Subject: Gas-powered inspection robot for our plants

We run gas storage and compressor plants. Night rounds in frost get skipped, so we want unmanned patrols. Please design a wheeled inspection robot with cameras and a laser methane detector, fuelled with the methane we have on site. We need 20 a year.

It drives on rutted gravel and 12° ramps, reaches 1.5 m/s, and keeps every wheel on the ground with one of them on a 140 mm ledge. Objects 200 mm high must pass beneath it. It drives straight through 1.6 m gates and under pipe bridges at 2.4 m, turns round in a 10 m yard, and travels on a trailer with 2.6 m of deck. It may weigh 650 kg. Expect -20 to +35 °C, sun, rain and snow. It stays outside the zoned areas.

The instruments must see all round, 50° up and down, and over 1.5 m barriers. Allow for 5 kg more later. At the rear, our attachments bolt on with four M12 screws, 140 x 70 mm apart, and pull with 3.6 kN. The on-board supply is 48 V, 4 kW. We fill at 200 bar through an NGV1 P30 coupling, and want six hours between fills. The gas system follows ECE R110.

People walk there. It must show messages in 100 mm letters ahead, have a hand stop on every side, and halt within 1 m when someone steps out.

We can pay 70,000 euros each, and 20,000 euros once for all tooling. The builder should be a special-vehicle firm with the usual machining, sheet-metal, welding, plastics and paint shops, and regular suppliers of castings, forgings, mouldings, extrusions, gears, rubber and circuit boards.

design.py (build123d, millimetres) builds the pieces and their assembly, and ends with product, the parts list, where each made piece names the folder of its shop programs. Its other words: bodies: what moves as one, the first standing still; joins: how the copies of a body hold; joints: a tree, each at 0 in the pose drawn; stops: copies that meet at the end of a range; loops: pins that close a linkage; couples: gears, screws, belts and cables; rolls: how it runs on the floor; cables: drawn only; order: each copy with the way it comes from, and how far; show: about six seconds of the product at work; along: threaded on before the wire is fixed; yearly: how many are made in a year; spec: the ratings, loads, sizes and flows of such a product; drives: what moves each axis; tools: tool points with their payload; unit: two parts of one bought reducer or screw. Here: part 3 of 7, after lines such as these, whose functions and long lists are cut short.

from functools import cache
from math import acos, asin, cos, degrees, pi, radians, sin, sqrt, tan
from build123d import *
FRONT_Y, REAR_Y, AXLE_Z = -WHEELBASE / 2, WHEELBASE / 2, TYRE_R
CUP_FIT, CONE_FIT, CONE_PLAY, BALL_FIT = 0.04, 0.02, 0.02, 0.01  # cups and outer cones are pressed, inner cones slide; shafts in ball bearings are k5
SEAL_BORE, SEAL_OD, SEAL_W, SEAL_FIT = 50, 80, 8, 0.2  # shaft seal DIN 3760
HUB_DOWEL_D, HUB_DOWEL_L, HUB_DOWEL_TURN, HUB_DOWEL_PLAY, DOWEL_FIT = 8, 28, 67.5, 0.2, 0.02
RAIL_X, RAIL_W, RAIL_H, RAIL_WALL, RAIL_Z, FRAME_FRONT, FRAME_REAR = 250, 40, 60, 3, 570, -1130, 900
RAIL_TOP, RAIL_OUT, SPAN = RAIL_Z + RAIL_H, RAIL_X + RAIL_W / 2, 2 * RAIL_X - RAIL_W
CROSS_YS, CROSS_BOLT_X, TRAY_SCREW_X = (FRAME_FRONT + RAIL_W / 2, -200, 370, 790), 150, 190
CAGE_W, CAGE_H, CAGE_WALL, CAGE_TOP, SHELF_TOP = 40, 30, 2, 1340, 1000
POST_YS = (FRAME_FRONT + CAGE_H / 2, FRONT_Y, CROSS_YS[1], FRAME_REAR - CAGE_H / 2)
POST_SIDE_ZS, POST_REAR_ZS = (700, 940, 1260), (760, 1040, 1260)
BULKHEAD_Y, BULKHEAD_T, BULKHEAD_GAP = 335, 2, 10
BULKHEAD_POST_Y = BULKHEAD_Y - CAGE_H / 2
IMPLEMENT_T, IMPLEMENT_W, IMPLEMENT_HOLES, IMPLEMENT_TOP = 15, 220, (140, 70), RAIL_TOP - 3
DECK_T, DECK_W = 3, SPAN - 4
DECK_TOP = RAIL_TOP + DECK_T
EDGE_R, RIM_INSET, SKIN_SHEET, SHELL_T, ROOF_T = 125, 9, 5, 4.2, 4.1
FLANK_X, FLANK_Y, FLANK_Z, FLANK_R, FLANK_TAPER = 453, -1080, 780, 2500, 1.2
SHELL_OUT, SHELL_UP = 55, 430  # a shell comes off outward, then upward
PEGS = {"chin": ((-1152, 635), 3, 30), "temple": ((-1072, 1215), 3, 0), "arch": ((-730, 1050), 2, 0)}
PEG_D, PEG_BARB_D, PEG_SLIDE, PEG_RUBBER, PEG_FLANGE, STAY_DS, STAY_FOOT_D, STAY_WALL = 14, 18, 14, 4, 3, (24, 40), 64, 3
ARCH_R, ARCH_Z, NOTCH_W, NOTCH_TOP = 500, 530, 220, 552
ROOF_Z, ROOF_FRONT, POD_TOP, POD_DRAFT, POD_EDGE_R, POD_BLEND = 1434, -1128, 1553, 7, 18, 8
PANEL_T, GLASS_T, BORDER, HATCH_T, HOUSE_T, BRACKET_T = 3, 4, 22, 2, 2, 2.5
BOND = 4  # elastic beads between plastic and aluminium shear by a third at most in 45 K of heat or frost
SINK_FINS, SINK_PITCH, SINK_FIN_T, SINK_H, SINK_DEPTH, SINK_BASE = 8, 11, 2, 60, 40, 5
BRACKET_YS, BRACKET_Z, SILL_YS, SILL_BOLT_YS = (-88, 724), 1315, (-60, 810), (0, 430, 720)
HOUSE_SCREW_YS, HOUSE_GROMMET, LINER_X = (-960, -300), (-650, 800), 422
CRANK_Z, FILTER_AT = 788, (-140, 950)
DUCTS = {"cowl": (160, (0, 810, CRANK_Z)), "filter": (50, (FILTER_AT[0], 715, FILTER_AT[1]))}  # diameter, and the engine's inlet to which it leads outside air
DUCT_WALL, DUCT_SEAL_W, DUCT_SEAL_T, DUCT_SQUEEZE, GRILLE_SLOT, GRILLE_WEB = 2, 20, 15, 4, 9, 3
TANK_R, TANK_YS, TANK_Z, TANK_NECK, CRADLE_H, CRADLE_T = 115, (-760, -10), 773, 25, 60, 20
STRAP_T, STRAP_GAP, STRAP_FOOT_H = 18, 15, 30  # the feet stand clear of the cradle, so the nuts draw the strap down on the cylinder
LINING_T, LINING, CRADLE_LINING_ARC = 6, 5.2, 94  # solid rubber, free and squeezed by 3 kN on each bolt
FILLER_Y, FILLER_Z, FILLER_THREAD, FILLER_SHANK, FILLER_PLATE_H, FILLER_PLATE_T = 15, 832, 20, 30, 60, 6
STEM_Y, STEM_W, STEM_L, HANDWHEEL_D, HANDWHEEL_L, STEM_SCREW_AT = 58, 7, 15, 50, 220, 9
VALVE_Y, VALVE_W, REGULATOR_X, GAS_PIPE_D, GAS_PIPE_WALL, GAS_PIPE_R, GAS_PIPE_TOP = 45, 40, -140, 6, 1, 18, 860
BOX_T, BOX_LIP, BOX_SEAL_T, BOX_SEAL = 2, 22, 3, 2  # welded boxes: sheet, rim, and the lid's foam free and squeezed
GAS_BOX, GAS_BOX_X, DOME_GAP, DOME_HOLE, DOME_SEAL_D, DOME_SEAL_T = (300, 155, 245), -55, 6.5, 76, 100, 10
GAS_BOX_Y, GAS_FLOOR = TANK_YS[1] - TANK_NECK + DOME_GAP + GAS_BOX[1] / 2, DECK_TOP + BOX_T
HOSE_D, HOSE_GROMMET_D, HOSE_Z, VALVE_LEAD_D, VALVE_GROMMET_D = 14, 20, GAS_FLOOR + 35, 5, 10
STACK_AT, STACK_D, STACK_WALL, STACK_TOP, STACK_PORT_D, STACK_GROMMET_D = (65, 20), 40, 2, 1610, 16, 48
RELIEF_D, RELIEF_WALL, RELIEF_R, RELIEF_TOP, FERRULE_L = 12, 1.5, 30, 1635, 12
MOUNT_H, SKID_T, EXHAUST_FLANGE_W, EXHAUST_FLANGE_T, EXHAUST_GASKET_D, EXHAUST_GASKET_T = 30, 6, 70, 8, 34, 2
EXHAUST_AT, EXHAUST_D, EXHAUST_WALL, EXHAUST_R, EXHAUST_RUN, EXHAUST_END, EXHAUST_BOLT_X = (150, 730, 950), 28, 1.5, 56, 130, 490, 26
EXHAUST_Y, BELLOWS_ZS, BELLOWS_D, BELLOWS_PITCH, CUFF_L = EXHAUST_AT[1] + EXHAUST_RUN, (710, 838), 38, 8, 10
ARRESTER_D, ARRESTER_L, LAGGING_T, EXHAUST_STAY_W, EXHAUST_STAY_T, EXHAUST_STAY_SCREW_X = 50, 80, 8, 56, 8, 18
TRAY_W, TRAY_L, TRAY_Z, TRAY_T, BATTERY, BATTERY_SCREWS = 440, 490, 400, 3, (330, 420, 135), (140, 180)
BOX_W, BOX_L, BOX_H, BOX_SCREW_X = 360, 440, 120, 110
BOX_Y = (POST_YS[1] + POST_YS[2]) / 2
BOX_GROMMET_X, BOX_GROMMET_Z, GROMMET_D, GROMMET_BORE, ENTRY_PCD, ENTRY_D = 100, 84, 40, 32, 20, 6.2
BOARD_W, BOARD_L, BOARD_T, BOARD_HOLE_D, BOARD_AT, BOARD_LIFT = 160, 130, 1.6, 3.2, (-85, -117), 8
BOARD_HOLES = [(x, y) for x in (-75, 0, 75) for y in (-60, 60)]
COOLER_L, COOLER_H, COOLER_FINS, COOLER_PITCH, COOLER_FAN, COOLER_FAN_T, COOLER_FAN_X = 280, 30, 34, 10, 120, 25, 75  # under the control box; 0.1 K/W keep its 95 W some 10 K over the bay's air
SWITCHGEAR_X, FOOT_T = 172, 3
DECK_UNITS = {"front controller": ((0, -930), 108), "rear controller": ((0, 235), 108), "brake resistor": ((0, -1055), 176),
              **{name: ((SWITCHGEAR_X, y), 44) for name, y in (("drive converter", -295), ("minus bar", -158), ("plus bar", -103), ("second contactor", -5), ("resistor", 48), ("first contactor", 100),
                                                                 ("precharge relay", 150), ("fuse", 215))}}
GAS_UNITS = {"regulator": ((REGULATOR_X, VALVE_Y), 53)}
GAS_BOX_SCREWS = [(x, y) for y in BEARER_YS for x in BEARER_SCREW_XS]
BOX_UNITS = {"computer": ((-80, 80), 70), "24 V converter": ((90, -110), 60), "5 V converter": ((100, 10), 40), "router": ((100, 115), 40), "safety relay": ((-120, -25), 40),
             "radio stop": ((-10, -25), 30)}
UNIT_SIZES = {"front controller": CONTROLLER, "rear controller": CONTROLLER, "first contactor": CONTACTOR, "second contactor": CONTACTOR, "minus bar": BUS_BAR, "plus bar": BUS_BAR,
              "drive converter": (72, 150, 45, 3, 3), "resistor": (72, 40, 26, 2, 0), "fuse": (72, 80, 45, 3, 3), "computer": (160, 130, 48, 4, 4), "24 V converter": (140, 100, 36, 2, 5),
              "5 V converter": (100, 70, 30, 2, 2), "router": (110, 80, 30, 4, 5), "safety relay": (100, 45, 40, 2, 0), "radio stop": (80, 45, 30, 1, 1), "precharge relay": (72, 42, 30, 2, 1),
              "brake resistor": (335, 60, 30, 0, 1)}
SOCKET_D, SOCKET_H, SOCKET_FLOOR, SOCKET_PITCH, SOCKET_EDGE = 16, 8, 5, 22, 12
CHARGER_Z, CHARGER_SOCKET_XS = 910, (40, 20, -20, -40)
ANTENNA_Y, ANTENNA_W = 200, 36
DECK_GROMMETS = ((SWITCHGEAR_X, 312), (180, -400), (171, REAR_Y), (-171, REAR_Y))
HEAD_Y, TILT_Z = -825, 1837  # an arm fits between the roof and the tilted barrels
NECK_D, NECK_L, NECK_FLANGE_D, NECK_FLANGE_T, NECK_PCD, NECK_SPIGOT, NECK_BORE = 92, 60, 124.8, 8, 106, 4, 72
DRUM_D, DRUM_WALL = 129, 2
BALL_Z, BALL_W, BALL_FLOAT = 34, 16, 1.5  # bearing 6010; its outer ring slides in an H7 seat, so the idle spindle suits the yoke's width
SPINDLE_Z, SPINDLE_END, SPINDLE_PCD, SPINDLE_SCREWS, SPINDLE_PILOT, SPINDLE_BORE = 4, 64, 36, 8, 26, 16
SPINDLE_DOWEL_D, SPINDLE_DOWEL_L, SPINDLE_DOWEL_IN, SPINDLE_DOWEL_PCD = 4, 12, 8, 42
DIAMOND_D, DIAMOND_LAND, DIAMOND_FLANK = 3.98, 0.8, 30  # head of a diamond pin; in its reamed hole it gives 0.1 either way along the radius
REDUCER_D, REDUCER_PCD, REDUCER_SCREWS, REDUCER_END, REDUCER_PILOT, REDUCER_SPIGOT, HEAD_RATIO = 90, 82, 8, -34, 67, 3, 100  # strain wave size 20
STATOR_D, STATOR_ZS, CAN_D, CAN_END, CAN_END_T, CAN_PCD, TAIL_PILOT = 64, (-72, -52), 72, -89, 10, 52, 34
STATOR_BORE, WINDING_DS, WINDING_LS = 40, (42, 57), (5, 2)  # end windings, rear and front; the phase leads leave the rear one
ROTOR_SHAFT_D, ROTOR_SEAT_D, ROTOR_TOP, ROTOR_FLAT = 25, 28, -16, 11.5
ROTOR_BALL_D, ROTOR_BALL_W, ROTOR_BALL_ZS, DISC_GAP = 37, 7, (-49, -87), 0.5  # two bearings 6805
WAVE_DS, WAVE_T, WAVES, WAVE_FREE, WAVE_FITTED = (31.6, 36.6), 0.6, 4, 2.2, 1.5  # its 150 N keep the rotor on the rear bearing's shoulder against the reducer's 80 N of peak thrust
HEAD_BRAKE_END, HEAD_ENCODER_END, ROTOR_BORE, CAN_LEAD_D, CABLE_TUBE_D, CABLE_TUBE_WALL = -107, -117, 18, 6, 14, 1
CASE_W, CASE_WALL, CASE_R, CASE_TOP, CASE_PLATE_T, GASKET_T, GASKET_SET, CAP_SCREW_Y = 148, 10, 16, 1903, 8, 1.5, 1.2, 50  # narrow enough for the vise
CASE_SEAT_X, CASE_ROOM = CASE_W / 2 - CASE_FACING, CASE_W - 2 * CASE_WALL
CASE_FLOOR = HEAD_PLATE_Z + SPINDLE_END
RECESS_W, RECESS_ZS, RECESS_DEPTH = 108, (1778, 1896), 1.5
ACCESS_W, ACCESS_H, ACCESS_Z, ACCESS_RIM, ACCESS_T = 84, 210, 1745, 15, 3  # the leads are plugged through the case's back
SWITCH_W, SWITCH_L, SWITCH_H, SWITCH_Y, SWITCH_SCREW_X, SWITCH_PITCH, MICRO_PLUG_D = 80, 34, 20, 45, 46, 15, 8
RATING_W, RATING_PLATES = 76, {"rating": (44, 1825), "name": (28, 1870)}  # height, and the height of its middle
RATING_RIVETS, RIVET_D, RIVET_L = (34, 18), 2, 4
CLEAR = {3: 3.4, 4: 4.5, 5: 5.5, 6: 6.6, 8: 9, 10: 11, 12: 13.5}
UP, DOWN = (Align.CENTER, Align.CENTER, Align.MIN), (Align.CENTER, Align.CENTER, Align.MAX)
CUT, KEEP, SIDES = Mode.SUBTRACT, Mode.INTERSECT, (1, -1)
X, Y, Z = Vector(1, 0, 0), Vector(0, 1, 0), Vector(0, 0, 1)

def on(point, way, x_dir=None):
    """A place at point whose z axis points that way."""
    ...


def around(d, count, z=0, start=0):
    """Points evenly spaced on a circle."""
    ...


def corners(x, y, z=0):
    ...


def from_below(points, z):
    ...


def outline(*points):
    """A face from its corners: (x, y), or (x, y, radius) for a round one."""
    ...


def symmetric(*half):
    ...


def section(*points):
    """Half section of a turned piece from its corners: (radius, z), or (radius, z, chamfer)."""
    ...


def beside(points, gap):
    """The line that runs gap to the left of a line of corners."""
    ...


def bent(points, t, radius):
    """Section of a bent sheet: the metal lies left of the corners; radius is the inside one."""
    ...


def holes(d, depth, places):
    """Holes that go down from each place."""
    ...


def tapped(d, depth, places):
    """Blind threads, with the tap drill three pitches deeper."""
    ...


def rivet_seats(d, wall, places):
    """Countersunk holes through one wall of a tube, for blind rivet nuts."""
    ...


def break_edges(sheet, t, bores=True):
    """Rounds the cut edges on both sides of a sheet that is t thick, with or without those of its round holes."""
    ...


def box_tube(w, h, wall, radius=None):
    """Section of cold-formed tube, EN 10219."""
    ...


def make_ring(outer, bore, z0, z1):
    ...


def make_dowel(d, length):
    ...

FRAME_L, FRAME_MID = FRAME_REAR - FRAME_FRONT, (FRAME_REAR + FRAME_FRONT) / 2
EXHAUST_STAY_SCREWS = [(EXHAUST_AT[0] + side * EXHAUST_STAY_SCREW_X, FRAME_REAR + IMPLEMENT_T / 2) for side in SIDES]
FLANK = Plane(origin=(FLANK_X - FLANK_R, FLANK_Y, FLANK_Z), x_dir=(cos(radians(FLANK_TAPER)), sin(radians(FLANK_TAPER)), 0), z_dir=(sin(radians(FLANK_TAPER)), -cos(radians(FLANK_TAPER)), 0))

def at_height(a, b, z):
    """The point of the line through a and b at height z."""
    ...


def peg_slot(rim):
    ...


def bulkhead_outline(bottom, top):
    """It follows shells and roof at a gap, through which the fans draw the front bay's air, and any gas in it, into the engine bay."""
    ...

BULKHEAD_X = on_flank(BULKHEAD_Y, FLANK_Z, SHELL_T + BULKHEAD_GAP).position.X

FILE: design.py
def make_upper_bulkhead():
    """It straddles the top rails; between them its foot is folded onto a cage bar."""
    foot, heel = SPAN / 2 - 6, CAGE_TOP + 3 * BULKHEAD_T
    with BuildPart() as wall:
        with BuildSketch(Plane.XZ):
            add(bulkhead_outline(CAGE_TOP - CAGE_H, POD_TOP))
            Rectangle(2 * RAIL_OUT + 4, 2 * heel, mode=CUT)
        extrude(amount=-BULKHEAD_T)
        extrude(Plane.YZ * bent([(-CAGE_H, CAGE_TOP), (BULKHEAD_T, CAGE_TOP), (BULKHEAD_T, heel)], BULKHEAD_T, BULKHEAD_T), foot, both=True)
        holes(CLEAR[5], BULKHEAD_T, from_below([(side * BOX_SCREW_X, -CAGE_H / 2) for side in SIDES], CAGE_TOP))
    return wall.part


HOUSE_SCREWS = [(FRONT_Y, POST_SIDE_ZS[0]), (FRONT_Y, POST_SIDE_ZS[1]), *[(y, RAIL_Z + RAIL_H / 2) for y in HOUSE_SCREW_YS]]


def make_wheel_house(brushed=True):
    with BuildPart() as plate:
        with BuildSketch(Plane.YZ):
            with Locations((FRONT_Y, ARCH_Z)):
                Circle(ARCH_R + 15)
                add(symmetric((600, -600), (600, -32), (330, -32, 20), (270, RAIL_Z - ARCH_Z, 20)), mode=CUT)
            with Locations(PEGS["arch"][0]):
                add(symmetric((70, -70), (24, 22, 10)))  # ear
                add(peg_slot(PEG_RUBBER), mode=CUT)
            with Locations(*HOUSE_SCREWS):
                Circle(CLEAR[5] / 2, mode=CUT)
            with Locations(HOUSE_GROMMET):
                Circle(GROMMET_D / 2, mode=CUT)
        extrude(amount=HOUSE_T / 2, both=True)
        if brushed:
            break_edges(plate, HOUSE_T)
    return plate.part


def make_arch_liner():
    width, r = LINER_X - RAIL_OUT - HOUSE_T, ARCH_R + 5
    drum = Face.extrude(Edge.make_three_point_arc((0, -r, 0), (0, 0, r), (0, r, 0)), X * width)
    skin = (drum & Solid.extrude((Plane.XZ.offset(-600) * outline((-5, -5), (width - 45, -5), (width + 5, 150), (width + 5, 600), (-5, 600))).face(), Y * -1200)).face()
    with BuildPart() as liner:
        thicken(skin if skin.normal_at().Z > 0 else -skin, HOUSE_T)
    return liner.part


def flank_line(zs, depth):
    """Points in the flank's plane, depth under the skin."""
    return [(sqrt((FLANK_R - depth) ** 2 - (z - FLANK_Z) ** 2), z - FLANK_Z) for z in zs]


def flank_section(zs, level, toe_x):
    """Section of an angle that is bonded to the flank between two heights; its other leg lies at that level."""
    low, high = flank_line(zs, SHELL_T + BOND)
    heel = at_height(low, high, level - FLANK_Z)
    toe = (toe_x, heel[1])
    return bent([toe, heel, high] if level < zs[0] else [low, heel, toe], BRACKET_T, 3)


def bead_section(zs):
    return outline(*flank_line(zs, SHELL_T), *flank_line(zs[::-1], SHELL_T + BOND))


BRACKET_W, BRACKET_ZS, SILL_ZS = 90, (BRACKET_Z - 15, BRACKET_Z + 20), (RAIL_TOP + 6, RAIL_TOP + 40)
BRACKET_HOLES = [FLANK.to_local_coords(Vector(RAIL_X, y, CAGE_TOP)) for y in BRACKET_YS]
SILL_START, SILL_END = [FLANK.to_local_coords(Vector(400, y, 0)).Z for y in SILL_YS]


def shell_bracket(hole):
    """It ends just inside its screw, so that the shell lifts off between the cage and the tyres."""
    with BuildPart() as bracket:
        extrude(flank_section(BRACKET_ZS, CAGE_TOP + BRACKET_T, hole.X - 12).moved(Pos(-hole.X, FLANK_Z - CAGE_TOP)), BRACKET_W / 2, both=True)
        with BuildSketch(Plane.XZ):  # a slot, as the shell grows with heat
            SlotOverall(18, CLEAR[6], rotation=90)
        extrude(amount=5, both=True, mode=CUT)
    return bracket.part


def make_middle_bracket():
    return shell_bracket(BRACKET_HOLES[0])


def make_rear_bracket():
    return shell_bracket(BRACKET_HOLES[1])


def make_bracket_bead():
    with BuildPart() as bead:
        extrude(bead_section(BRACKET_ZS).moved(Pos(-FLANK_R, FLANK_Z - CAGE_TOP)), BRACKET_W / 2, both=True)
    return bead.part


def make_star_knob():
    with BuildPart() as knob:
        revolve(section((0, -15), (2.5, -15, 0.5), (2.5, 0), (6, 0), (6, 8), (12.5, 8), (12.5, 16, 1.5), (0, 16)), Axis.Z)
        with PolarLocations(14, 7):
            Cylinder(3.5, 40, mode=CUT)
    return knob.part


@cache
def make_right_sill():
    with BuildPart() as sill:
        extrude(FLANK.offset(SILL_START) * flank_section(SILL_ZS, RAIL_TOP, FLANK_R - 230), SILL_START - SILL_END, dir=-FLANK.z_dir)
        split(bisect_by=Plane.YZ.offset(SPAN / 2 + 4))
        rivet_seats(8, BRACKET_T, from_below([(RAIL_X, y) for y in SILL_BOLT_YS], RAIL_TOP))
        with BuildSketch(Plane.XY.offset(RAIL_TOP)):
            with Locations((335, 150)), GridLocations(0, 22, 1, 12):  # air inlet
                SlotOverall(100, 10)
            with Locations((0, BULKHEAD_POST_Y + 2)):  # it clears post and bulkhead as the shell lifts off
                RectangleRounded(2 * round(BULKHEAD_X - SHELL_OUT + 8), CAGE_H + 12, 5)
        extrude(amount=BRACKET_T, mode=CUT)
    return sill.part


def make_left_sill():
    return mirror(make_right_sill(), Plane.YZ)


@cache
def make_right_sill_bead():
    with BuildPart() as bead:
        extrude(FLANK.offset(SILL_START) * bead_section(SILL_ZS), SILL_START - SILL_END, dir=-FLANK.z_dir)
    return bead.part


def make_left_sill_bead():
    return mirror(make_right_sill_bead(), Plane.YZ)


# ================================================================ power plant and electrics
MEMBER_YS = (CROSS_YS[0], FRONT_Y, *CROSS_YS[1:])
CRADLE_YS, MOUNT_YS, TRAY_YS = (FRONT_Y, CROSS_YS[1]), CROSS_YS[2:], CROSS_YS[1:3]


def unit_screws(units):
    return [(x + side * half, y) for (x, y), half in units.values() for side in SIDES]


def make_deck():
    with BuildPart() as deck:
        with BuildSketch():
            with Locations((0, FRAME_MID)):
                RectangleRounded(DECK_W, FRAME_L - 4, 8)
            with Locations(*[(side * CROSS_BOLT_X, y) for side in SIDES for y in MEMBER_YS]):
                Circle(CLEAR[8] / 2, mode=CUT)
            with Locations(*DECK_GROMMETS):
                Circle(GROMMET_D / 2, mode=CUT)
            with Locations(*GAS_BOX_SCREWS):
                Circle(CLEAR[5] / 2, mode=CUT)
            with Locations((EXHAUST_AT[0], FRAME_REAR)):
                SlotCenterToCenter(2 * (FRAME_REAR - EXHAUST_Y), EXHAUST_STAY_W + 6, rotation=90, mode=CUT)
        extrude(amount=DECK_T)
        rivet_seats(5, DECK_T, [(*p, DECK_T) for p in unit_screws(DECK_UNITS | GAS_UNITS)])
    return deck.part


def feet(half, d):
    """A foot on each side, for a screw of that size."""
    Box(2 * (half + 7), 20, FOOT_T, align=UP)
    holes(CLEAR[d], FOOT_T, [(side * half, 0, FOOT_T) for side in SIDES])


def sockets(places):
    """Keyed round sockets that stand on each place."""
    with Locations(*places):
        Cylinder(SOCKET_D / 2, SOCKET_H, align=UP)
        with Locations((0, 0, SOCKET_FLOOR)):
            Cylinder(SOCKET_D / 2 - 2.5, SOCKET_H, align=UP, mode=CUT)
        with Locations((SOCKET_D / 2 - 2.5, 0, SOCKET_FLOOR)):
            Box(2, 2, SOCKET_H, align=UP, mode=CUT)


def unit_sockets(name):
    """From left to right, the front row first."""
    _, l, h, *rows = UNIT_SIZES[name]
    return [((k - (count - 1) / 2) * SOCKET_PITCH, end * (SOCKET_EDGE - l / 2), h) for count, end in zip(rows, SIDES) for k in range(count)]

def make_unit(name, finned=True):
    w, l, h, *_ = UNIT_SIZES[name]
    with BuildPart() as unit:
        Box(w, l, h, align=UP)
        fillet(unit.edges().filter_by(Axis.Z), 4)
        if finned:
            with Locations((0, 0, h)), GridLocations(12, 0, int(w / 12) - 1, 1):
                Box(7, l - 4 * SOCKET_EDGE, 10, mode=CUT)
        sockets(unit_sockets(name))
        if name in DECK_UNITS:
            feet(DECK_UNITS[name][1], 5)
        else:
            holes(4, 10, [on((side * BOX_UNITS[name][1], 0, 0), -Z) for side in SIDES])
    return unit.part


def make_regulator():
    with BuildPart() as regulator:
        Cylinder(45, 70, align=UP)
        fillet(regulator.edges().group_by(Axis.Z)[-1], 12)
        Cylinder(9, 95, align=UP)
        with Locations(on((0, 0, 35), Y)):
            Cylinder(9, 65, align=UP)
        holes(GAS_PIPE_D, FERRULE_L, [(0, 0, 95)])
        feet(GAS_UNITS["regulator"][1], 5)
    return regulator.part


def make_gas_filler():
    with BuildPart() as filler:
        with BuildSketch():
            RegularPolygon(13.5, 6, major_radius=False)
        extrude(amount=8)
        Cylinder(12.5, 42, align=UP)  # receptacle NGV1 P30
        Cylinder(FILLER_THREAD / 2, FILLER_SHANK, align=DOWN)
    return filler.part


def make_gas_cylinder():
    """Along z, with its neck at z = 0."""
    length = TANK_YS[1] - TANK_YS[0]
    with BuildPart() as tank:
        revolve(Plane.XZ * outline((0, -length), (TANK_R, -length, 100), (TANK_R, -TANK_NECK, 88), (22, -TANK_NECK), (22, 0), (12.5, 0), (12.5, -33),
                                   (TANK_R - 8, -33, 80), (TANK_R - 8, 8 - length, 92), (0, 8 - length)), Axis.Z)
    return tank.part


def make_cylinder_valve():
    reach = VALVE_Y - TANK_YS[1]
    with BuildPart() as valve:
        Box(VALVE_W, VALVE_W, reach + 25, align=UP)
        with Locations(on((-VALVE_W / 2, 0, STEM_Y - TANK_YS[1]), -X, Z)):  # stem of the manual valve
            Box(STEM_W, STEM_W, STEM_L, align=UP)
        Cylinder(12.5, 22, align=DOWN)
        with Locations(on((0, 0, reach), -Y)):
            Cylinder(9, 35, align=UP)
        with Locations(on((0, 0, reach), Y)):  # pressure sender
            Cylinder(10, 34, align=UP)
        with Locations((0, 0, reach + 25)):  # solenoid
            Cylinder(17, 40, align=UP)
        holes(GAS_PIPE_D, FERRULE_L, [on((0, -35, reach), -Y)])
        holes(RELIEF_D, FERRULE_L, [on((VALVE_W / 2, 0, STACK_AT[1] - TANK_YS[1]), X)])
    return valve.part


STEM_SCREW = on((HOSE_D / 2, 0, STEM_SCREW_AT), X)


def make_handwheel():
    """Its spindle leaves the gas box through a grommet; the valve's side is on z = 0."""
    r, rim = HOSE_D / 2, HANDWHEEL_D / 2
    with BuildPart() as wheel:
        revolve(section((0, 2), (r, 2, 1), (r, HANDWHEEL_L - 12), (rim, HANDWHEEL_L - 12, 2), (rim, HANDWHEEL_L, 2), (0, HANDWHEEL_L)), Axis.Z)
        with PolarLocations(rim + 3, 8):
            Cylinder(6, HANDWHEEL_L, align=UP, mode=CUT)
        Box(STEM_W + 0.06, STEM_W + 0.06, STEM_L, align=UP, mode=CUT)
        holes(4, r, [STEM_SCREW])
    return wheel.part


GAS_PIPE = [(0, 0, TANK_Z + 23), (0, 0, GAS_PIPE_TOP), (REGULATOR_X, 0, GAS_PIPE_TOP), (REGULATOR_X, 0, GAS_FLOOR + 83)]
RELIEF_PIPE = [(VALVE_W / 2 - FERRULE_L, 0, TANK_Z), (STACK_AT[0], 0, TANK_Z), (STACK_AT[0], 0, RELIEF_TOP)]
EXHAUST_PIPE = [(0, 0, 0), (0, EXHAUST_RUN, 0), (0, EXHAUST_RUN, BELLOWS_ZS[1] - EXHAUST_AT[2])]
EXHAUST = on(EXHAUST_AT, Y, X)
EXHAUST_SCREWS = [EXHAUST * Pos(p) for p in corners(EXHAUST_BOLT_X, EXHAUST_BOLT_X)]


def bent_tube(points, radius, d, wall):
    with BuildPart() as tube:
        with BuildLine() as path:
            FilletPolyline(*points, radius=radius)
        with BuildSketch(Plane(origin=points[0], z_dir=Vector(points[1]) - Vector(points[0]))):
            Circle(d / 2)
            Circle(d / 2 - wall, mode=CUT)
        sweep(path=path.line)
    return tube.part


def make_gas_pipe():
    return bent_tube(GAS_PIPE, GAS_PIPE_R, GAS_PIPE_D, GAS_PIPE_WALL)


def make_relief_pipe():
    return bent_tube(RELIEF_PIPE, RELIEF_R, RELIEF_D, RELIEF_WALL)


def make_exhaust_pipe():
    return bent_tube(EXHAUST_PIPE, EXHAUST_R, EXHAUST_D, EXHAUST_WALL)


def make_exhaust_flange():
    """Four screws crush the ring in the silencer's recess until the flange bears, metal on metal."""
    with BuildPart() as flange:
        with BuildSketch():
            RectangleRounded(EXHAUST_FLANGE_W, EXHAUST_FLANGE_W, 10)
            Circle(EXHAUST_D / 2 + 0.1, mode=CUT)
            with Locations(*corners(EXHAUST_BOLT_X, EXHAUST_BOLT_X)):
                Circle(CLEAR[6] / 2, mode=CUT)
        extrude(amount=EXHAUST_FLANGE_T)
    return flange.part


def make_bellows():
    """It takes the engine's shake and the pipes' growth; a cuff at each end is welded on."""
    (low, high), root, crest, wall = BELLOWS_ZS, EXHAUST_D / 2 + 0.05, BELLOWS_D / 2, 0.5
    folds = [(r, z + BELLOWS_PITCH * part) for z in range(low, high, BELLOWS_PITCH) for r, part in ((root, 0.25), (crest - wall, 0.25), (crest - wall, 0.75), (root, 0.75))]
    line = [(root, low - CUFF_L), *folds, (root, high + CUFF_L)]
    with BuildPart() as bellows:
        revolve(section(*line, *beside(line, -wall)[::-1]), Axis.Z)
    return bellows.part


def make_tail_pipe():
    return make_ring(EXHAUST_D, EXHAUST_D - 2 * EXHAUST_WALL, EXHAUST_END, BELLOWS_ZS[0])


def make_spark_arrester():
    """The tail pipe ends at z = 0; the screen is not drawn"""
    bore, r = EXHAUST_D / 2 + 0.05, ARRESTER_D / 2 - 1
    line = [(bore + 3, -ARRESTER_L), (r, 8 - ARRESTER_L), (r, -8), (bore, 0), (bore, CUFF_L)]
    with BuildPart() as arrester:
        revolve(section(*line, *beside(line, -1)[::-1]), Axis.Z)
    return arrester.part


def make_exhaust_stay():
    """It is welded to the tail pipe's rear side, away from the engine's rubber mount."""
    reach = FRAME_REAR - EXHAUST_Y
    with BuildPart() as stay:
        with BuildSketch():
            add(symmetric((EXHAUST_D / 2 + 5, 0), (EXHAUST_STAY_W / 2, reach), (EXHAUST_STAY_W / 2, reach + IMPLEMENT_T + 4, 4)))
            Circle(EXHAUST_D / 2 + 0.05, mode=CUT)
            with Locations(*[(x - EXHAUST_AT[0], y - EXHAUST_Y) for x, y in EXHAUST_STAY_SCREWS]):
                Circle(CLEAR[6] / 2, mode=CUT)
        extrude(amount=EXHAUST_STAY_T)
    return stay.part


def make_lagging():
    """Wound from the flange to the spark arrester; its foil stays under 170 C on a pipe of 500 C."""
    foot = Pos(0, EXHAUST_RUN, -EXHAUST_AT[2])
    low, high = BELLOWS_ZS[0] - CUFF_L, BELLOWS_ZS[1] + CUFF_L
    sleeve = bent_tube([(0, EXHAUST_FLANGE_T + 4, 0), EXHAUST_PIPE[1], (0, EXHAUST_RUN, EXHAUST_END + CUFF_L - EXHAUST_AT[2])], EXHAUST_R, EXHAUST_D + 2 * LAGGING_T, LAGGING_T)
    with BuildPart() as lagging:
        add(sleeve)
        add(foot * make_ring(BELLOWS_D + 2 * LAGGING_T, BELLOWS_D, low - LAGGING_T, high + LAGGING_T))
        add(foot * make_ring(BELLOWS_D, 0, low, high), mode=CUT)
        with Locations(foot * Pos(0, 0, IMPLEMENT_TOP)):
            Box(EXHAUST_STAY_W, EXHAUST_STAY_W, EXHAUST_STAY_T, align=(Align.CENTER, Align.MIN, Align.MIN), mode=CUT)
    return lagging.part


def make_cradle():
    with BuildPart() as cradle:
        with BuildSketch(Plane.XZ):
            add(symmetric((CROSS_BOLT_X + 20, 0, 3), (CROSS_BOLT_X + 20, CRADLE_H, 3)))
            with Locations((0, TANK_Z - DECK_TOP)):
                Circle(TANK_R + LINING, mode=CUT)
        extrude(amount=CRADLE_T / 2, both=True)
        holes(CLEAR[8], CRADLE_H, [(side * CROSS_BOLT_X, 0, CRADLE_H) for side in SIDES])
    return cradle.part


def make_strap():
    r, sole = TANK_R + LINING, DECK_TOP + CRADLE_H + STRAP_GAP - TANK_Z
    toe, instep = CROSS_BOLT_X + 15, sole + STRAP_FOOT_H
    with BuildPart() as strap:
        with BuildSketch(Plane.XZ):
            Circle(r + STRAP_T)
            split(bisect_by=Plane.XZ, keep=Keep.BOTTOM)
            add(symmetric((toe, sole, 3), (toe, instep, 3), (r + STRAP_T, instep, 2.5), (r + STRAP_T, 0)))
            Circle(r, mode=CUT)
            Rectangle(2 * r, r, align=(Align.CENTER, Align.MAX), mode=CUT)
        extrude(amount=CRADLE_T / 2, both=True)
        holes(CLEAR[8], STRAP_FOOT_H, [(side * CROSS_BOLT_X, 0, instep) for side in SIDES])
    return strap.part


def make_lining(arc):
    with BuildPart() as lining:
        r, half = TANK_R + LINING, CRADLE_T / 2
        revolve(section((r - LINING_T, -half), (r, -half), (r, half), (r - LINING_T, half)), Axis.Z, arc)
    return lining.part


def make_engine_mount():
    with BuildPart() as mount:
        revolve(section((4, 0), (20, 0), (20, 3), (17, MOUNT_H / 2), (20, MOUNT_H - 3), (20, MOUNT_H), (4, MOUNT_H), (4, MOUNT_H - 12), (0, MOUNT_H - 12), (0, 12), (4, 12)), Axis.Z)
    return mount.part


SKID_Z = DECK_TOP + MOUNT_H


def make_generator_set():
    """In the robot's own coordinates."""
    front, rear = MOUNT_YS
    with BuildPart() as plant:
        with BuildSketch(Plane.XY.offset(SKID_Z)):
            with Locations((0, front), (0, rear)):
                RectangleRounded(2 * CROSS_BOLT_X + 44, 46, 10)
            with Locations((0, (front + rear) / 2)):
                Rectangle(140, rear - front)
        extrude(amount=SKID_T)
        with Locations(on((0, front - 10, CRANK_Z), Y)):  # generator
            Cylinder(100, 200, align=UP)
        with Locations((0, front + 70, SKID_Z)):
            Box(120, 90, 60, align=UP)
        with Locations((0, front + 80, CRANK_Z + 90)):  # rectifier and charger
            Box(130, 140, 60, align=UP)
        sockets([on((x, front + 10, CHARGER_Z), -Y) for x in CHARGER_SOCKET_XS])
        with Locations((0, front + 280, SKID_Z)):  # crankcase
            Box(190, 190, 220, align=UP)
        with Locations(on(DUCTS["cowl"][1], Y)):  # fan cowl
            Cone(115, 95, 70, align=DOWN)
        with Locations((0, front + 270, CRANK_Z + 95)):  # cylinder and rocker cover
            Cylinder(48, 140, align=UP)
            with Locations(*[(0, 0, 14 + 14 * k) for k in range(8)]):
                Box(130, 130, 4)
            with Locations((0, 0, 135)):
                Box(96, 110, 36, align=UP)
        with Locations(on(EXHAUST_AT, -Y)):  # silencer
            Cylinder(52, 220, align=UP)
        with BuildSketch(Plane(EXHAUST_AT, X, -Y)):  # its heat shield, on a stay
            Circle(63)
            Circle(61, mode=CUT)
            Rectangle(124, 4)
            split(bisect_by=Plane.YZ.offset(15))
        extrude(amount=220)
        with Locations(DUCTS["filter"][1]):  # air filter and gas mixer
            Box(90, 150, 130, align=(Align.CENTER, Align.MAX, Align.CENTER))
        with Locations((0, front + 270, EXHAUST_AT[2])):
            Cylinder(16, 240, rotation=(0, 90, 0))
        holes(CLEAR[8], SKID_T, [(side * CROSS_BOLT_X, y, SKID_Z + SKID_T) for side in SIDES for y in MOUNT_YS])
        holes(EXHAUST_D - 3, 60, [EXHAUST])
        holes(EXHAUST_GASKET_D + 0.2, EXHAUST_GASKET_T, [EXHAUST])
        holes(6, 14, EXHAUST_SCREWS)
        for d, inlet in DUCTS.values():
            holes(d - DUCT_SEAL_W, 15, [on(inlet, Y)])
    return plant.part


def tray(width, length, height, t, lip):
    """A folded tray on z = 0 with open corners; its y walls have outward flanges."""
    with BuildPart() as folded:
        for plane, across, along, top in ((Plane.XZ, width, length, [(0, height - 30)]), (Plane.YZ, length, width, [(0, height - t), (lip, height - t)])):
            half = [(across / 2 + out, z) for out, z in [(0, 0), *top]]
            extrude(plane * bent([(-x, z) for x, z in half[::-1]] + half, t, t), along / 2 - 2 * t - 1, both=True)
    return folded.part


ISOLATOR_SEAT = on((TRAY_W / 2 - TRAY_T, -30, 80), X, Y)
ISOLATOR_SCREWS, ISOLATOR_STUDS = [(-21, -21, 0), (21, 21, 0)], [(side * 14, 0, -28) for side in SIDES]
ISOLATOR_SOCKET = on((0, 28, -14), Y)  # of its auxiliary contact


def make_isolator():
    with BuildPart() as switch:
        Box(56, 56, 28, align=DOWN)
        Cylinder(11, 15, align=UP)
        Box(6, 20, 32, align=UP)  # key
        with Locations(*ISOLATOR_STUDS):
            Cylinder(4, 16, align=DOWN)
        sockets([ISOLATOR_SOCKET])
        holes(5, 10, ISOLATOR_SCREWS)
    return switch.part


def make_antenna():
    with BuildPart() as antenna:
        with BuildSketch():
            RectangleRounded(ANTENNA_W, 110, 10)
        extrude(amount=16)
    return antenna.part


def make_battery_tray():
    half = (TRAY_YS[1] - TRAY_YS[0]) / 2
    with BuildPart() as pan:
        add(tray(TRAY_W, TRAY_L, RAIL_Z - TRAY_Z, TRAY_T, half + 18 - TRAY_L / 2))
        holes(CLEAR[6], 10, corners(TRAY_SCREW_X, half, RAIL_Z - TRAY_Z) + corners(*BATTERY_SCREWS, TRAY_T))
        holes(22, 10, corners(CROSS_BOLT_X, half, RAIL_Z - TRAY_Z))
        holes(24, TRAY_T, [ISOLATOR_SEAT * Pos(0, 0, TRAY_T)])
        holes(CLEAR[5], TRAY_T, [ISOLATOR_SEAT * Pos(x, y, TRAY_T) for x, y, _ in ISOLATOR_SCREWS])
    return pan.part


BATTERY_POLES = [(110, 75), (70, 145)]  # plus and minus


def make_battery():
    with BuildPart() as battery:
        Box(*BATTERY, align=UP)
        fillet(battery.edges().filter_by(Axis.Z), 10)
        with Locations(*BATTERY_POLES):
            Cylinder(9, BATTERY[2] + 14, align=UP)
        holes(6, 12, [on(p, -Z) for p in corners(*BATTERY_SCREWS)])
    return battery.part


def rim_screws(width, length, height):
    """The lid's screws on the two sides of a welded box, and those on its rear end."""
    x, y, bays = (width + BOX_LIP) / 2 + 1, (length + BOX_LIP) / 2 + 1, round(length / 150)
    return [(side * x, y * (2 * k / bays - 1), height) for side in SIDES for k in range(bays + 1)], [(side * x / 3, y, height) for side in SIDES]


def lid_screws(*size):
    sides, rear = rim_screws(*size)
    return sides + rear + [(-x, -y, z) for x, y, z in rear]


def box_channel(width, length, height):
    """Floor and side walls of a welded box, on z = 0."""
    half = [(width / 2, 0), (width / 2, height - BOX_T), (width / 2 + BOX_LIP, height - BOX_T)]
    with BuildPart() as channel:
        extrude(Plane.XZ * bent([(-x, z) for x, z in half[::-1]] + half, BOX_T, BOX_T), length / 2 + BOX_LIP, both=True)
        rivet_seats(5, BOX_T, rim_screws(width, length, height)[0])
    return channel.part


def box_end(width, length, height, openings):
    """A wall that is welded all round into the channel's rear end; openings are (diameter, x, z)."""
    with BuildPart() as wall:
        extrude(Plane.YZ * bent([(length / 2, BOX_T), (length / 2, height - BOX_T), (length / 2 + BOX_LIP, height - BOX_T)], BOX_T, BOX_T), width / 2 - BOX_T, both=True)
        fillet(wall.edges().filter_by(Axis.Y).group_by(Axis.Z)[0], BOX_T)
        rivet_seats(5, BOX_T, rim_screws(width, length, height)[1])
        for d, x, z in openings:
            holes(d, BOX_T, [on((x, length / 2, z), Y)])
    return wall.part


def box_top(width, length, height, t, opening=False):
    with BuildPart() as plate:
        with BuildSketch():
            RectangleRounded(width + 2 * BOX_LIP, length + 2 * BOX_LIP, 4)
            if opening:
                RectangleRounded(width, length, 4, mode=CUT)
            with Locations(*[p[:2] for p in lid_screws(width, length, height)]):
                Circle(CLEAR[5] / 2, mode=CUT)
        extrude(amount=t)
    return plate.part


def make_gas_box():
    with BuildPart() as box:
        add(box_channel(*GAS_BOX))
        holes(CLEAR[5], BOX_T, [(x - GAS_BOX_X, y - GAS_BOX_Y, BOX_T) for x, y in unit_screws(GAS_UNITS) + GAS_BOX_SCREWS])
        for d, y, z in ((FILLER_THREAD + 0.5, FILLER_Y, FILLER_Z), (HOSE_GROMMET_D, STEM_Y, TANK_Z)):
            holes(d, BOX_T, [on((-GAS_BOX[0] / 2, y - GAS_BOX_Y, z - DECK_TOP), -X)])
    return box.part


def make_filler_plate():
    """It leads the pull of the filling hose into both ends of the gas box."""
    with BuildPart() as plate:
        with BuildSketch():
            RectangleRounded(GAS_BOX[1], FILLER_PLATE_H, 6)
            with Locations((FILLER_Y - GAS_BOX_Y, 0)):
                Circle(FILLER_THREAD / 2 + 0.25, mode=CUT)
        extrude(amount=FILLER_PLATE_T)
    return plate.part


def make_gas_box_front():
    return box_end(*GAS_BOX, [(DOME_HOLE, GAS_BOX_X, TANK_Z - DECK_TOP)])


def make_gas_box_back():
    exits = [(VALVE_GROMMET_D, 0, TANK_Z), (HOSE_GROMMET_D, REGULATOR_X, HOSE_Z)]
    return box_end(*GAS_BOX, [(d, x - GAS_BOX_X, z - DECK_TOP) for d, x, z in exits])


def make_gas_box_seal():
    return box_top(*GAS_BOX, BOX_SEAL_T, opening=True)


def make_gas_box_lid():
    with BuildPart() as lid:
        add(box_top(*GAS_BOX, BOX_T))
        holes(STACK_D + 0.2, BOX_T, [(STACK_AT[0] - GAS_BOX_X, STACK_AT[1] - GAS_BOX_Y, BOX_T)])
    return lid.part


def make_dome_seal():
    return make_ring(DOME_SEAL_D, DOME_HOLE, 0, DOME_SEAL_T)


def make_vent_stack():
    """Its top is z = 0; the relief pipe rises inside it."""
    with BuildPart() as stack:
        add(make_ring(STACK_D, STACK_D - 2 * STACK_WALL, DECK_TOP + GAS_BOX[2] + BOX_SEAL - STACK_TOP, 0))
        holes(STACK_PORT_D, STACK_D / 4, [on((x, y, -22), (x, y, 0)) for x, y, _ in around(STACK_D, 4, 0, 45)])
    return stack.part


def make_stack_cowl():
    """It keeps rain from the stack's ports and steadies the relief pipe."""
    bore, seat, skirt = RELIEF_D / 2 + 0.1, STACK_D / 2 + 0.1, STACK_D / 2 + 8
    with BuildPart() as cowl:
        revolve(section((bore, 0, 1), (seat, 0), (seat, -10, 0.5), (skirt, -10), (skirt, -35), (skirt + 2.5, -35, 0.5), (skirt + 2.5, 5, 3), (bore, 5, 0.3)), Axis.Z)
    return cowl.part


def make_relief_cap():
    with BuildPart() as cap:
        r = RELIEF_D / 2 - 0.15
        revolve(section((0, 0), (r, 0), (r, -15), (r + 1.5, -15), (r + 1.5, 1.5, 1), (0, 1.5)), Axis.Z)
    return cap.part


CONTROL_BOX = (BOX_W, BOX_L, BOX_H)
BOX_SCREWS = corners(BOX_SCREW_X, POST_YS[2] - BOX_Y)
BOARD_SCREWS = [(BOARD_AT[0] + x, BOARD_AT[1] + y) for x, y in BOARD_HOLES]
BOX_GROMMETS = [((side * BOX_GROMMET_X, end * BOX_L / 2, BOX_GROMMET_Z), Y * end) for end in SIDES for side in (*SIDES, 0)]


def make_control_box():
    with BuildPart() as box:
        add(box_channel(*CONTROL_BOX))
        holes(CLEAR[5], 5, [(x, y, BOX_T) for x, y, _ in BOX_SCREWS])
        holes(CLEAR[4], 5, [(x, y, BOX_T) for x, y in unit_screws(BOX_UNITS)])
        holes(4.2, 5, [(x, y, BOX_T) for x, y in BOARD_SCREWS])
    return box.part


def make_control_box_end():
    return box_end(*CONTROL_BOX, [(GROMMET_D, side * BOX_GROMMET_X, BOX_GROMMET_Z) for side in (*SIDES, 0)])


def make_box_sink():
    """The units' screws clamp it under the box's floor, with thermal paste on both sides."""
    with BuildPart() as sink:
        Box((COOLER_FINS - 1) * COOLER_PITCH + SINK_FIN_T, COOLER_L, SINK_BASE, align=DOWN)
        with GridLocations(COOLER_PITCH, 0, COOLER_FINS, 1):
            Box(SINK_FIN_T, COOLER_L, COOLER_H, align=DOWN)
        holes(CLEAR[4], SINK_BASE, unit_screws(BOX_UNITS))
    return sink.part


def make_control_seal():
    return box_top(*CONTROL_BOX, BOX_SEAL_T, opening=True)


def make_control_lid():
    return box_top(*CONTROL_BOX, BOX_T)


def make_stop_board():
    with BuildPart() as board:
        with BuildSketch():
            Rectangle(BOARD_W, BOARD_L)
            with Locations(*BOARD_HOLES):
                Circle(BOARD_HOLE_D / 2, mode=CUT)
        extrude(amount=BOARD_T)
    return board.part


def make_gas_sensor():
    with BuildPart() as sensor:
        Box(76, 40, 3, align=UP)
        Box(44, 40, 26, align=UP)
        Cylinder(12, 40, align=UP)
        holes(CLEAR[4], 3, [(side * 30, 0, 3) for side in SIDES])
    return sensor.part


# ================================================================ head
def reducer_screws(z):
    return around(REDUCER_PCD, REDUCER_SCREWS, z, 180 / REDUCER_SCREWS)


def make_neck():
    r, seat, floor = NECK_D / 2, SEAL_OD / 2, BALL_Z - BALL_FLOAT
    with BuildPart() as neck:
        revolve(section((NECK_BORE / 2, -NECK_SPIGOT, 0.5), (r - 0.03, -NECK_SPIGOT, 0.5), (r - 0.03, 0), (NECK_FLANGE_D / 2, 0, 0.5), (NECK_FLANGE_D / 2, NECK_FLANGE_T, 1),
                        (r, NECK_FLANGE_T), (r, NECK_L, 1.5), (seat, NECK_L, 0.8), (seat, floor), (NECK_BORE / 2, floor, 0.5)), Axis.Z)
        holes(CLEAR[6], NECK_FLANGE_T, around(NECK_PCD, 4, NECK_FLANGE_T, 45))
        tapped(4, 11, [on(p, -Z) for p in reducer_screws(-NECK_SPIGOT)])
    return neck.part


def make_neck_drum():
    return make_ring(DRUM_D, DRUM_D - 2 * DRUM_WALL, 0, NECK_L)


def spindle_screws(z=0):
    return around(SPINDLE_PCD, SPINDLE_SCREWS, z)


def spindle_dowels(z=0):
    """At a spindle's outer end a round dowel locates, and a diamond pin opposite clocks."""
    return around(SPINDLE_DOWEL_PCD, 2, z, 180 / SPINDLE_SCREWS)


def diamond_seat(z, way):
    """Its x axis lies along the radius. At the reducer the pilot locates, so the diamond pin stands alone."""
    x, y, _ = spindle_dowels()[1]
    return on((x, y, z), way, (x, y, 0))


def make_diamond_pin():
    """The shank is round; the head keeps two lands, on its y axis."""
    rise = sqrt(DIAMOND_D ** 2 - DIAMOND_LAND ** 2) / 2
    waist = DIAMOND_LAND / 2 + rise * tan(radians(DIAMOND_FLANK))
    tip = waist / tan(radians(DIAMOND_FLANK))
    with BuildSketch() as head:
        Circle(DIAMOND_D / 2)
        Polygon((waist, 0), (0, tip), (-waist, 0), (0, -tip), mode=KEEP)
    with BuildPart() as pin:
        add(make_dowel(SPINDLE_DOWEL_D, SPINDLE_DOWEL_L))
        with BuildSketch(Plane.XY.offset(SPINDLE_DOWEL_IN)):
            Circle(SPINDLE_DOWEL_D)
            add(head.sketch, mode=CUT)
        extrude(amount=SPINDLE_DOWEL_L, mode=CUT)
    return pin.part


def spindle_blank():
    with BuildPart() as spindle:
        bore, pilot, seat = SPINDLE_BORE / 2, SPINDLE_PILOT / 2 - 0.02, (SEAL_BORE + BALL_FIT) / 2
        revolve(section((bore, SPINDLE_Z - 3, 1), (pilot, SPINDLE_Z - 3, 0.5), (pilot, SPINDLE_Z), (28.5, SPINDLE_Z, 0.5), (28.5, BALL_Z, 0.5), (seat, BALL_Z),
                        (seat, SPINDLE_END, 1), (bore, SPINDLE_END, 1)), Axis.Z)
    return spindle.part


def make_drive_spindle():
    with BuildPart() as spindle:
        add(spindle_blank())
        holes(CLEAR[5], SPINDLE_END - SPINDLE_Z, spindle_screws(SPINDLE_END))
        holes(SPINDLE_DOWEL_D - DOWEL_FIT, SPINDLE_DOWEL_IN + 1, [*spindle_dowels(SPINDLE_END), diamond_seat(SPINDLE_Z, -Z)])
    return spindle.part


def make_idle_spindle():
    with BuildPart() as spindle:
        add(spindle_blank())
        tapped(5, 11, spindle_screws(SPINDLE_END))
    return spindle.part


def make_reducer_housing():
    pilot, end = REDUCER_PILOT / 2 - 0.02, REDUCER_END - REDUCER_SPIGOT
    with BuildPart() as housing:
        revolve(section((31.03, 0), (NECK_BORE / 2 - 0.02, 0, 0.5), (NECK_BORE / 2 - 0.02, -NECK_SPIGOT), (REDUCER_D / 2, -NECK_SPIGOT), (REDUCER_D / 2, REDUCER_END), (pilot, REDUCER_END),
                        (pilot, end, 0.5), (17.03, end), (17.03, REDUCER_END + 4), (31.03, REDUCER_END + 4)), Axis.Z)
        holes(CLEAR[4], 30, reducer_screws(-NECK_SPIGOT))
    return housing.part


def make_flexspline():
    with BuildPart() as output:
        revolve(section((CABLE_TUBE_D / 2 + 0.02, SPINDLE_Z - 4), (SPINDLE_PILOT / 2, SPINDLE_Z - 4), (SPINDLE_PILOT / 2, SPINDLE_Z), (31, SPINDLE_Z), (31, REDUCER_END + 4.1),
                        (25, REDUCER_END + 4.1), (25, -14), (CABLE_TUBE_D / 2 + 0.02, -14)), Axis.Z)
        holes(5, 15, spindle_screws(SPINDLE_Z))
        holes(SPINDLE_DOWEL_D + DOWEL_FIT, 6, spindle_dowels(SPINDLE_Z))
    return output.part


def make_wave_generator():
    with BuildPart() as generator:
        revolve(section((0, -15), (24.9, -15), (24.9, REDUCER_END + 4.1), (17, REDUCER_END + 4.1), (17, REDUCER_END - 4), (0, REDUCER_END - 4)), Axis.Z)
        with BuildSketch():
            Circle(ROTOR_SHAFT_D / 2)
            split(bisect_by=Plane.YZ.offset(ROTOR_FLAT + 0.03), keep=Keep.BOTTOM)
        extrude(amount=REDUCER_END - 5, mode=CUT)
    return generator.part


ROTOR_FLATS = ((REDUCER_END - 5, ROTOR_TOP), (HEAD_ENCODER_END + 2, CAN_END - 1))


def rotor_shaft_blank():
    r, tight, seat = ROTOR_SHAFT_D / 2 - 0.02, (ROTOR_SHAFT_D + BALL_FIT) / 2, ROTOR_SEAT_D / 2 - 0.02
    (front, rear), end = ROTOR_BALL_ZS, ROTOR_FLATS[1][0]
    with BuildPart() as shaft:
        revolve(section((ROTOR_BORE / 2, ROTOR_TOP, 0.5), (r, ROTOR_TOP, 0.5), (r, front + ROTOR_BALL_W + 1), (tight, front + ROTOR_BALL_W), (tight, front), (seat, front), (seat, front - 1),
                        (seat + 1.5, front - 1, 0.3), (seat + 1.5, STATOR_ZS[1], 0.3), (seat, STATOR_ZS[1]), (seat, rear + ROTOR_BALL_W, 0.3), (tight, rear + ROTOR_BALL_W), (tight, rear), (r, rear - 1),
                        (r, end, 0.5), (ROTOR_BORE / 2, end, 0.5)), Axis.Z)
    return shaft.part


def make_rotor_shaft():
    with BuildPart() as shaft:
        add(rotor_shaft_blank())
        for low, high in ROTOR_FLATS:
            with Locations((ROTOR_FLAT + 1, 0, low)):
                Box(2, ROTOR_SHAFT_D, high - low, align=UP, mode=CUT)
    return shaft.part


WAVE_Z = ROTOR_BALL_ZS[0] + ROTOR_BALL_W + WAVE_FITTED / 2


def make_bearing_shield():
    """It seats on the reducer's spigot; the rotor's front bearing slides in it, and its lip backs the wave spring."""
    r, top, bottom, lip = REDUCER_PILOT / 2 - 0.02, REDUCER_END - REDUCER_SPIGOT, ROTOR_BALL_ZS[0] + 0.1, WAVE_Z + WAVE_FITTED / 2
    seat, bore = ROTOR_BALL_D / 2, ROTOR_BALL_D / 2 - 3
    with BuildPart() as shield:
        revolve(section((seat, bottom, 0.5), (r, bottom, 0.3), (r, top, 0.3), (seat - 0.5, top, 0.3), (seat - 0.5, lip + 2), (bore, lip + 2), (bore, lip), (seat, lip)), Axis.Z)
    return shield.part


def make_wave_spring():
    """Drawn at its free height, about z = 0."""
    rise, steps = (WAVE_FREE - WAVE_T) / 2, 8
    rims = [Edge.make_spline([Vector(x, y, rise * cos(2 * pi * k / steps) - WAVE_T / 2) for k, (x, y, _) in enumerate(around(d, steps * WAVES))], periodic=True) for d in WAVE_DS]
    with BuildPart() as spring:
        add(Solid.extrude(Face.make_surface_from_curves(*rims), Z * WAVE_T))
    return spring.part


def make_head_stator():
    (rear, front), (inner, outer) = STATOR_ZS, [d / 2 for d in WINDING_DS]
    low, high = rear - WINDING_LS[0], front + WINDING_LS[1]
    with BuildPart() as stator:
        add(make_ring(STATOR_D, STATOR_BORE, rear, front))
        revolve(section((inner, low, 1), (outer, low, 1), (outer, high, 1), (inner, high, 1)), Axis.Z)
    return stator.part


CAN_LEAD_HOLE = on((0, CAN_D / 2, (STATOR_ZS[0] + CAN_END + CAN_END_T) / 2), Y)  # it opens into the room of the rear end winding


def make_motor_can():
    seat, mouth, floor = STATOR_D / 2 + 0.02, REDUCER_PILOT / 2, CAN_END + CAN_END_T
    front, rear = ROTOR_BALL_ZS
    with BuildPart() as can:
        revolve(section((mouth, REDUCER_END, 0.3), (REDUCER_D / 2, REDUCER_END, 0.5), (REDUCER_D / 2, REDUCER_END - 6, 0.5), (CAN_D / 2, REDUCER_END - 6), (CAN_D / 2, CAN_END, 1),
                        (TAIL_PILOT / 2, CAN_END, 0.3), (TAIL_PILOT / 2, rear), (ROTOR_BALL_D / 2, rear), (ROTOR_BALL_D / 2, floor, 0.5), (seat - 2, floor), (seat - 2, STATOR_ZS[0]), (seat, STATOR_ZS[0]),
                        (seat, front, 0.3), (mouth, front)), Axis.Z)
        holes(CLEAR[4], 6, reducer_screws(REDUCER_END))
        holes(3, CAN_END_T, around(CAN_PCD, 3, floor, 30))
        holes(CAN_LEAD_D, 8, [CAN_LEAD_HOLE])
    return can.part


def make_tail_unit(z0, z1, disc_d):
    """Body of the ring brake or the ring encoder, with a room for its disc and a hole for the key of the set screw."""
    room, pilot = disc_d / 2 + DISC_GAP, TAIL_PILOT / 2
    with BuildPart() as unit:
        revolve(section((pilot, z0), (31, z0), (31, z1), (pilot - 0.02, z1), (pilot - 0.02, z1 + 1.5, 0.3), (13.5, z1 + 1.5), (13.5, z1 - 2), (room, z1 - 2), (room, z0 + 2), (pilot, z0 + 2)), Axis.Z)
        holes(CLEAR[3], z1 - z0, around(CAN_PCD, 3, z1, 30))
        holes(CLEAR[4], 15, [on((31, 0, (z0 + z1) / 2), X)])
    return unit.part


def make_tail_disc(z0, z1, disc_d):
    with BuildPart() as disc:
        add(make_ring(disc_d, ROTOR_SHAFT_D, z0 + 2 + DISC_GAP, z1 - 2 - DISC_GAP))
        holes(3, disc_d / 2, [on((disc_d / 2, 0, (z0 + z1) / 2), X)])
    return disc.part


def make_cable_tube():
    return make_ring(CABLE_TUBE_D, CABLE_TUBE_D - 2 * CABLE_TUBE_WALL, HEAD_ENCODER_END - 1, SPINDLE_Z - 4)

def make_slip_ring():
    top, pilot = HEAD_ENCODER_END, TAIL_PILOT / 2 - 0.02
    with BuildPart() as ring:
        revolve(section((8, top + 1.5), (pilot, top + 1.5, 0.3), (pilot, top), (31, top), (31, top - 3), (13, top - 3), (13, top - 45), (0, top - 45),
                        (0, top - 40), (6.03, top - 40), (6.03, top - 3), (8, top - 3)), Axis.Z)
        holes(CLEAR[3], 3, around(CAN_PCD, 3, top, 30))
    return ring.part


CASE_Z = CASE_FLOOR + CASE_PLATE_T
CAP_SCREWS = corners((CASE_SEAT_X + CASE_ROOM / 2) / 2, CAP_SCREW_Y)
ACCESS_SCREWS = [(side * (ACCESS_W + ACCESS_RIM) / 2, row * ACCESS_H / 2, 0) for side in SIDES for row in (-1, -0.5, 0, 0.5, 1)]
ACCESS_SEAT = on((0, CASE_W / 2, ACCESS_Z - TILT_Z), Y, X)
RATING_SEAT = on((0, RECESS_DEPTH - CASE_W / 2, RATING_PLATES["rating"][1] - TILT_Z), -Y, X)


def case_recess():
    with BuildSketch() as recess:
        with Locations((0, sum(RECESS_ZS) / 2 - TILT_Z)):
            RectangleRounded(RECESS_W, RECESS_ZS[1] - RECESS_ZS[0], 9)
    return recess.sketch


def access_outline(rim=0):
    with BuildSketch() as opening:
        RectangleRounded(ACCESS_W + 2 * rim, ACCESS_H + 2 * rim, 12)
    return opening.sketch


def make_head_case():
    """The tilt axis is its x axis."""
    top = CASE_TOP - TILT_Z
    with BuildPart() as case:
        extrude(Plane.XY.offset(CASE_Z - TILT_Z) * box_tube(CASE_W, CASE_W, CASE_WALL, CASE_R), CASE_TOP - CASE_Z)
        Box(2 * CASE_SEAT_X, 2 * CASE_W, 4 * CASE_W, mode=KEEP)
        holes(NECK_D, CASE_W, [on((CASE_W / 2, 0, 0), X)])
        holes(6, CASE_W, [on((CASE_W / 2, y, z), X) for y, z, _ in around(NECK_PCD, 4, 0, 45)])
        tapped(4, 11, [(x, y, top) for x, y, _ in CAP_SCREWS])
        extrude(Plane.XZ.offset(CASE_W / 2) * case_recess(), -RECESS_DEPTH, mode=CUT)
        holes(RIVET_D, RIVET_L, [RATING_SEAT * Pos(p) for p in corners(*RATING_RIVETS)])
        extrude(ACCESS_SEAT * access_outline(), -CASE_WALL, mode=CUT)
        holes(4, CASE_WALL, [ACCESS_SEAT * Pos(p) for p in ACCESS_SCREWS])
    return case.part


def make_case_floor():
    with BuildPart() as floor:
        with BuildSketch():
            RectangleRounded(2 * CASE_SEAT_X - 6, CASE_W - 6, CASE_R - 3)
            Circle(SPINDLE_BORE / 2, mode=CUT)
            with Locations(*spindle_screws()):
                Circle(CLEAR[5] / 2, mode=CUT)
        extrude(amount=CASE_PLATE_T)
        holes(SPINDLE_DOWEL_D + DOWEL_FIT, CASE_PLATE_T, spindle_dowels(CASE_PLATE_T))
        holes(4, CASE_PLATE_T, [(side * SWITCH_SCREW_X, SWITCH_Y, CASE_PLATE_T) for side in SIDES])
    return floor.part


def access_plate(t, opening=False):
    with BuildPart() as plate:
        with BuildSketch():
            add(access_outline(ACCESS_RIM))
            if opening:
                add(access_outline(), mode=CUT)
            with Locations(*ACCESS_SCREWS):
                Circle(CLEAR[4] / 2, mode=CUT)
        extrude(amount=t)
    return plate.part


def make_access_cover():
    return access_plate(ACCESS_T)


def make_access_gasket():
    return access_plate(GASKET_T, opening=True)


SWITCH_SOCKETS = [(k * SWITCH_PITCH, 6, SWITCH_H) for k in range(-2, 3)]


def make_head_switch():
    with BuildPart() as switch:
        Box(SWITCH_W, SWITCH_L, SWITCH_H, align=UP)
        feet(SWITCH_SCREW_X, 4)
        holes(MICRO_PLUG_D, 3, SWITCH_SOCKETS)
        with Locations(*SWITCH_SOCKETS), Locations((MICRO_PLUG_D / 2, 0, 0)):  # keys
            Box(2, 1.5, 3, align=DOWN)
    return switch.part
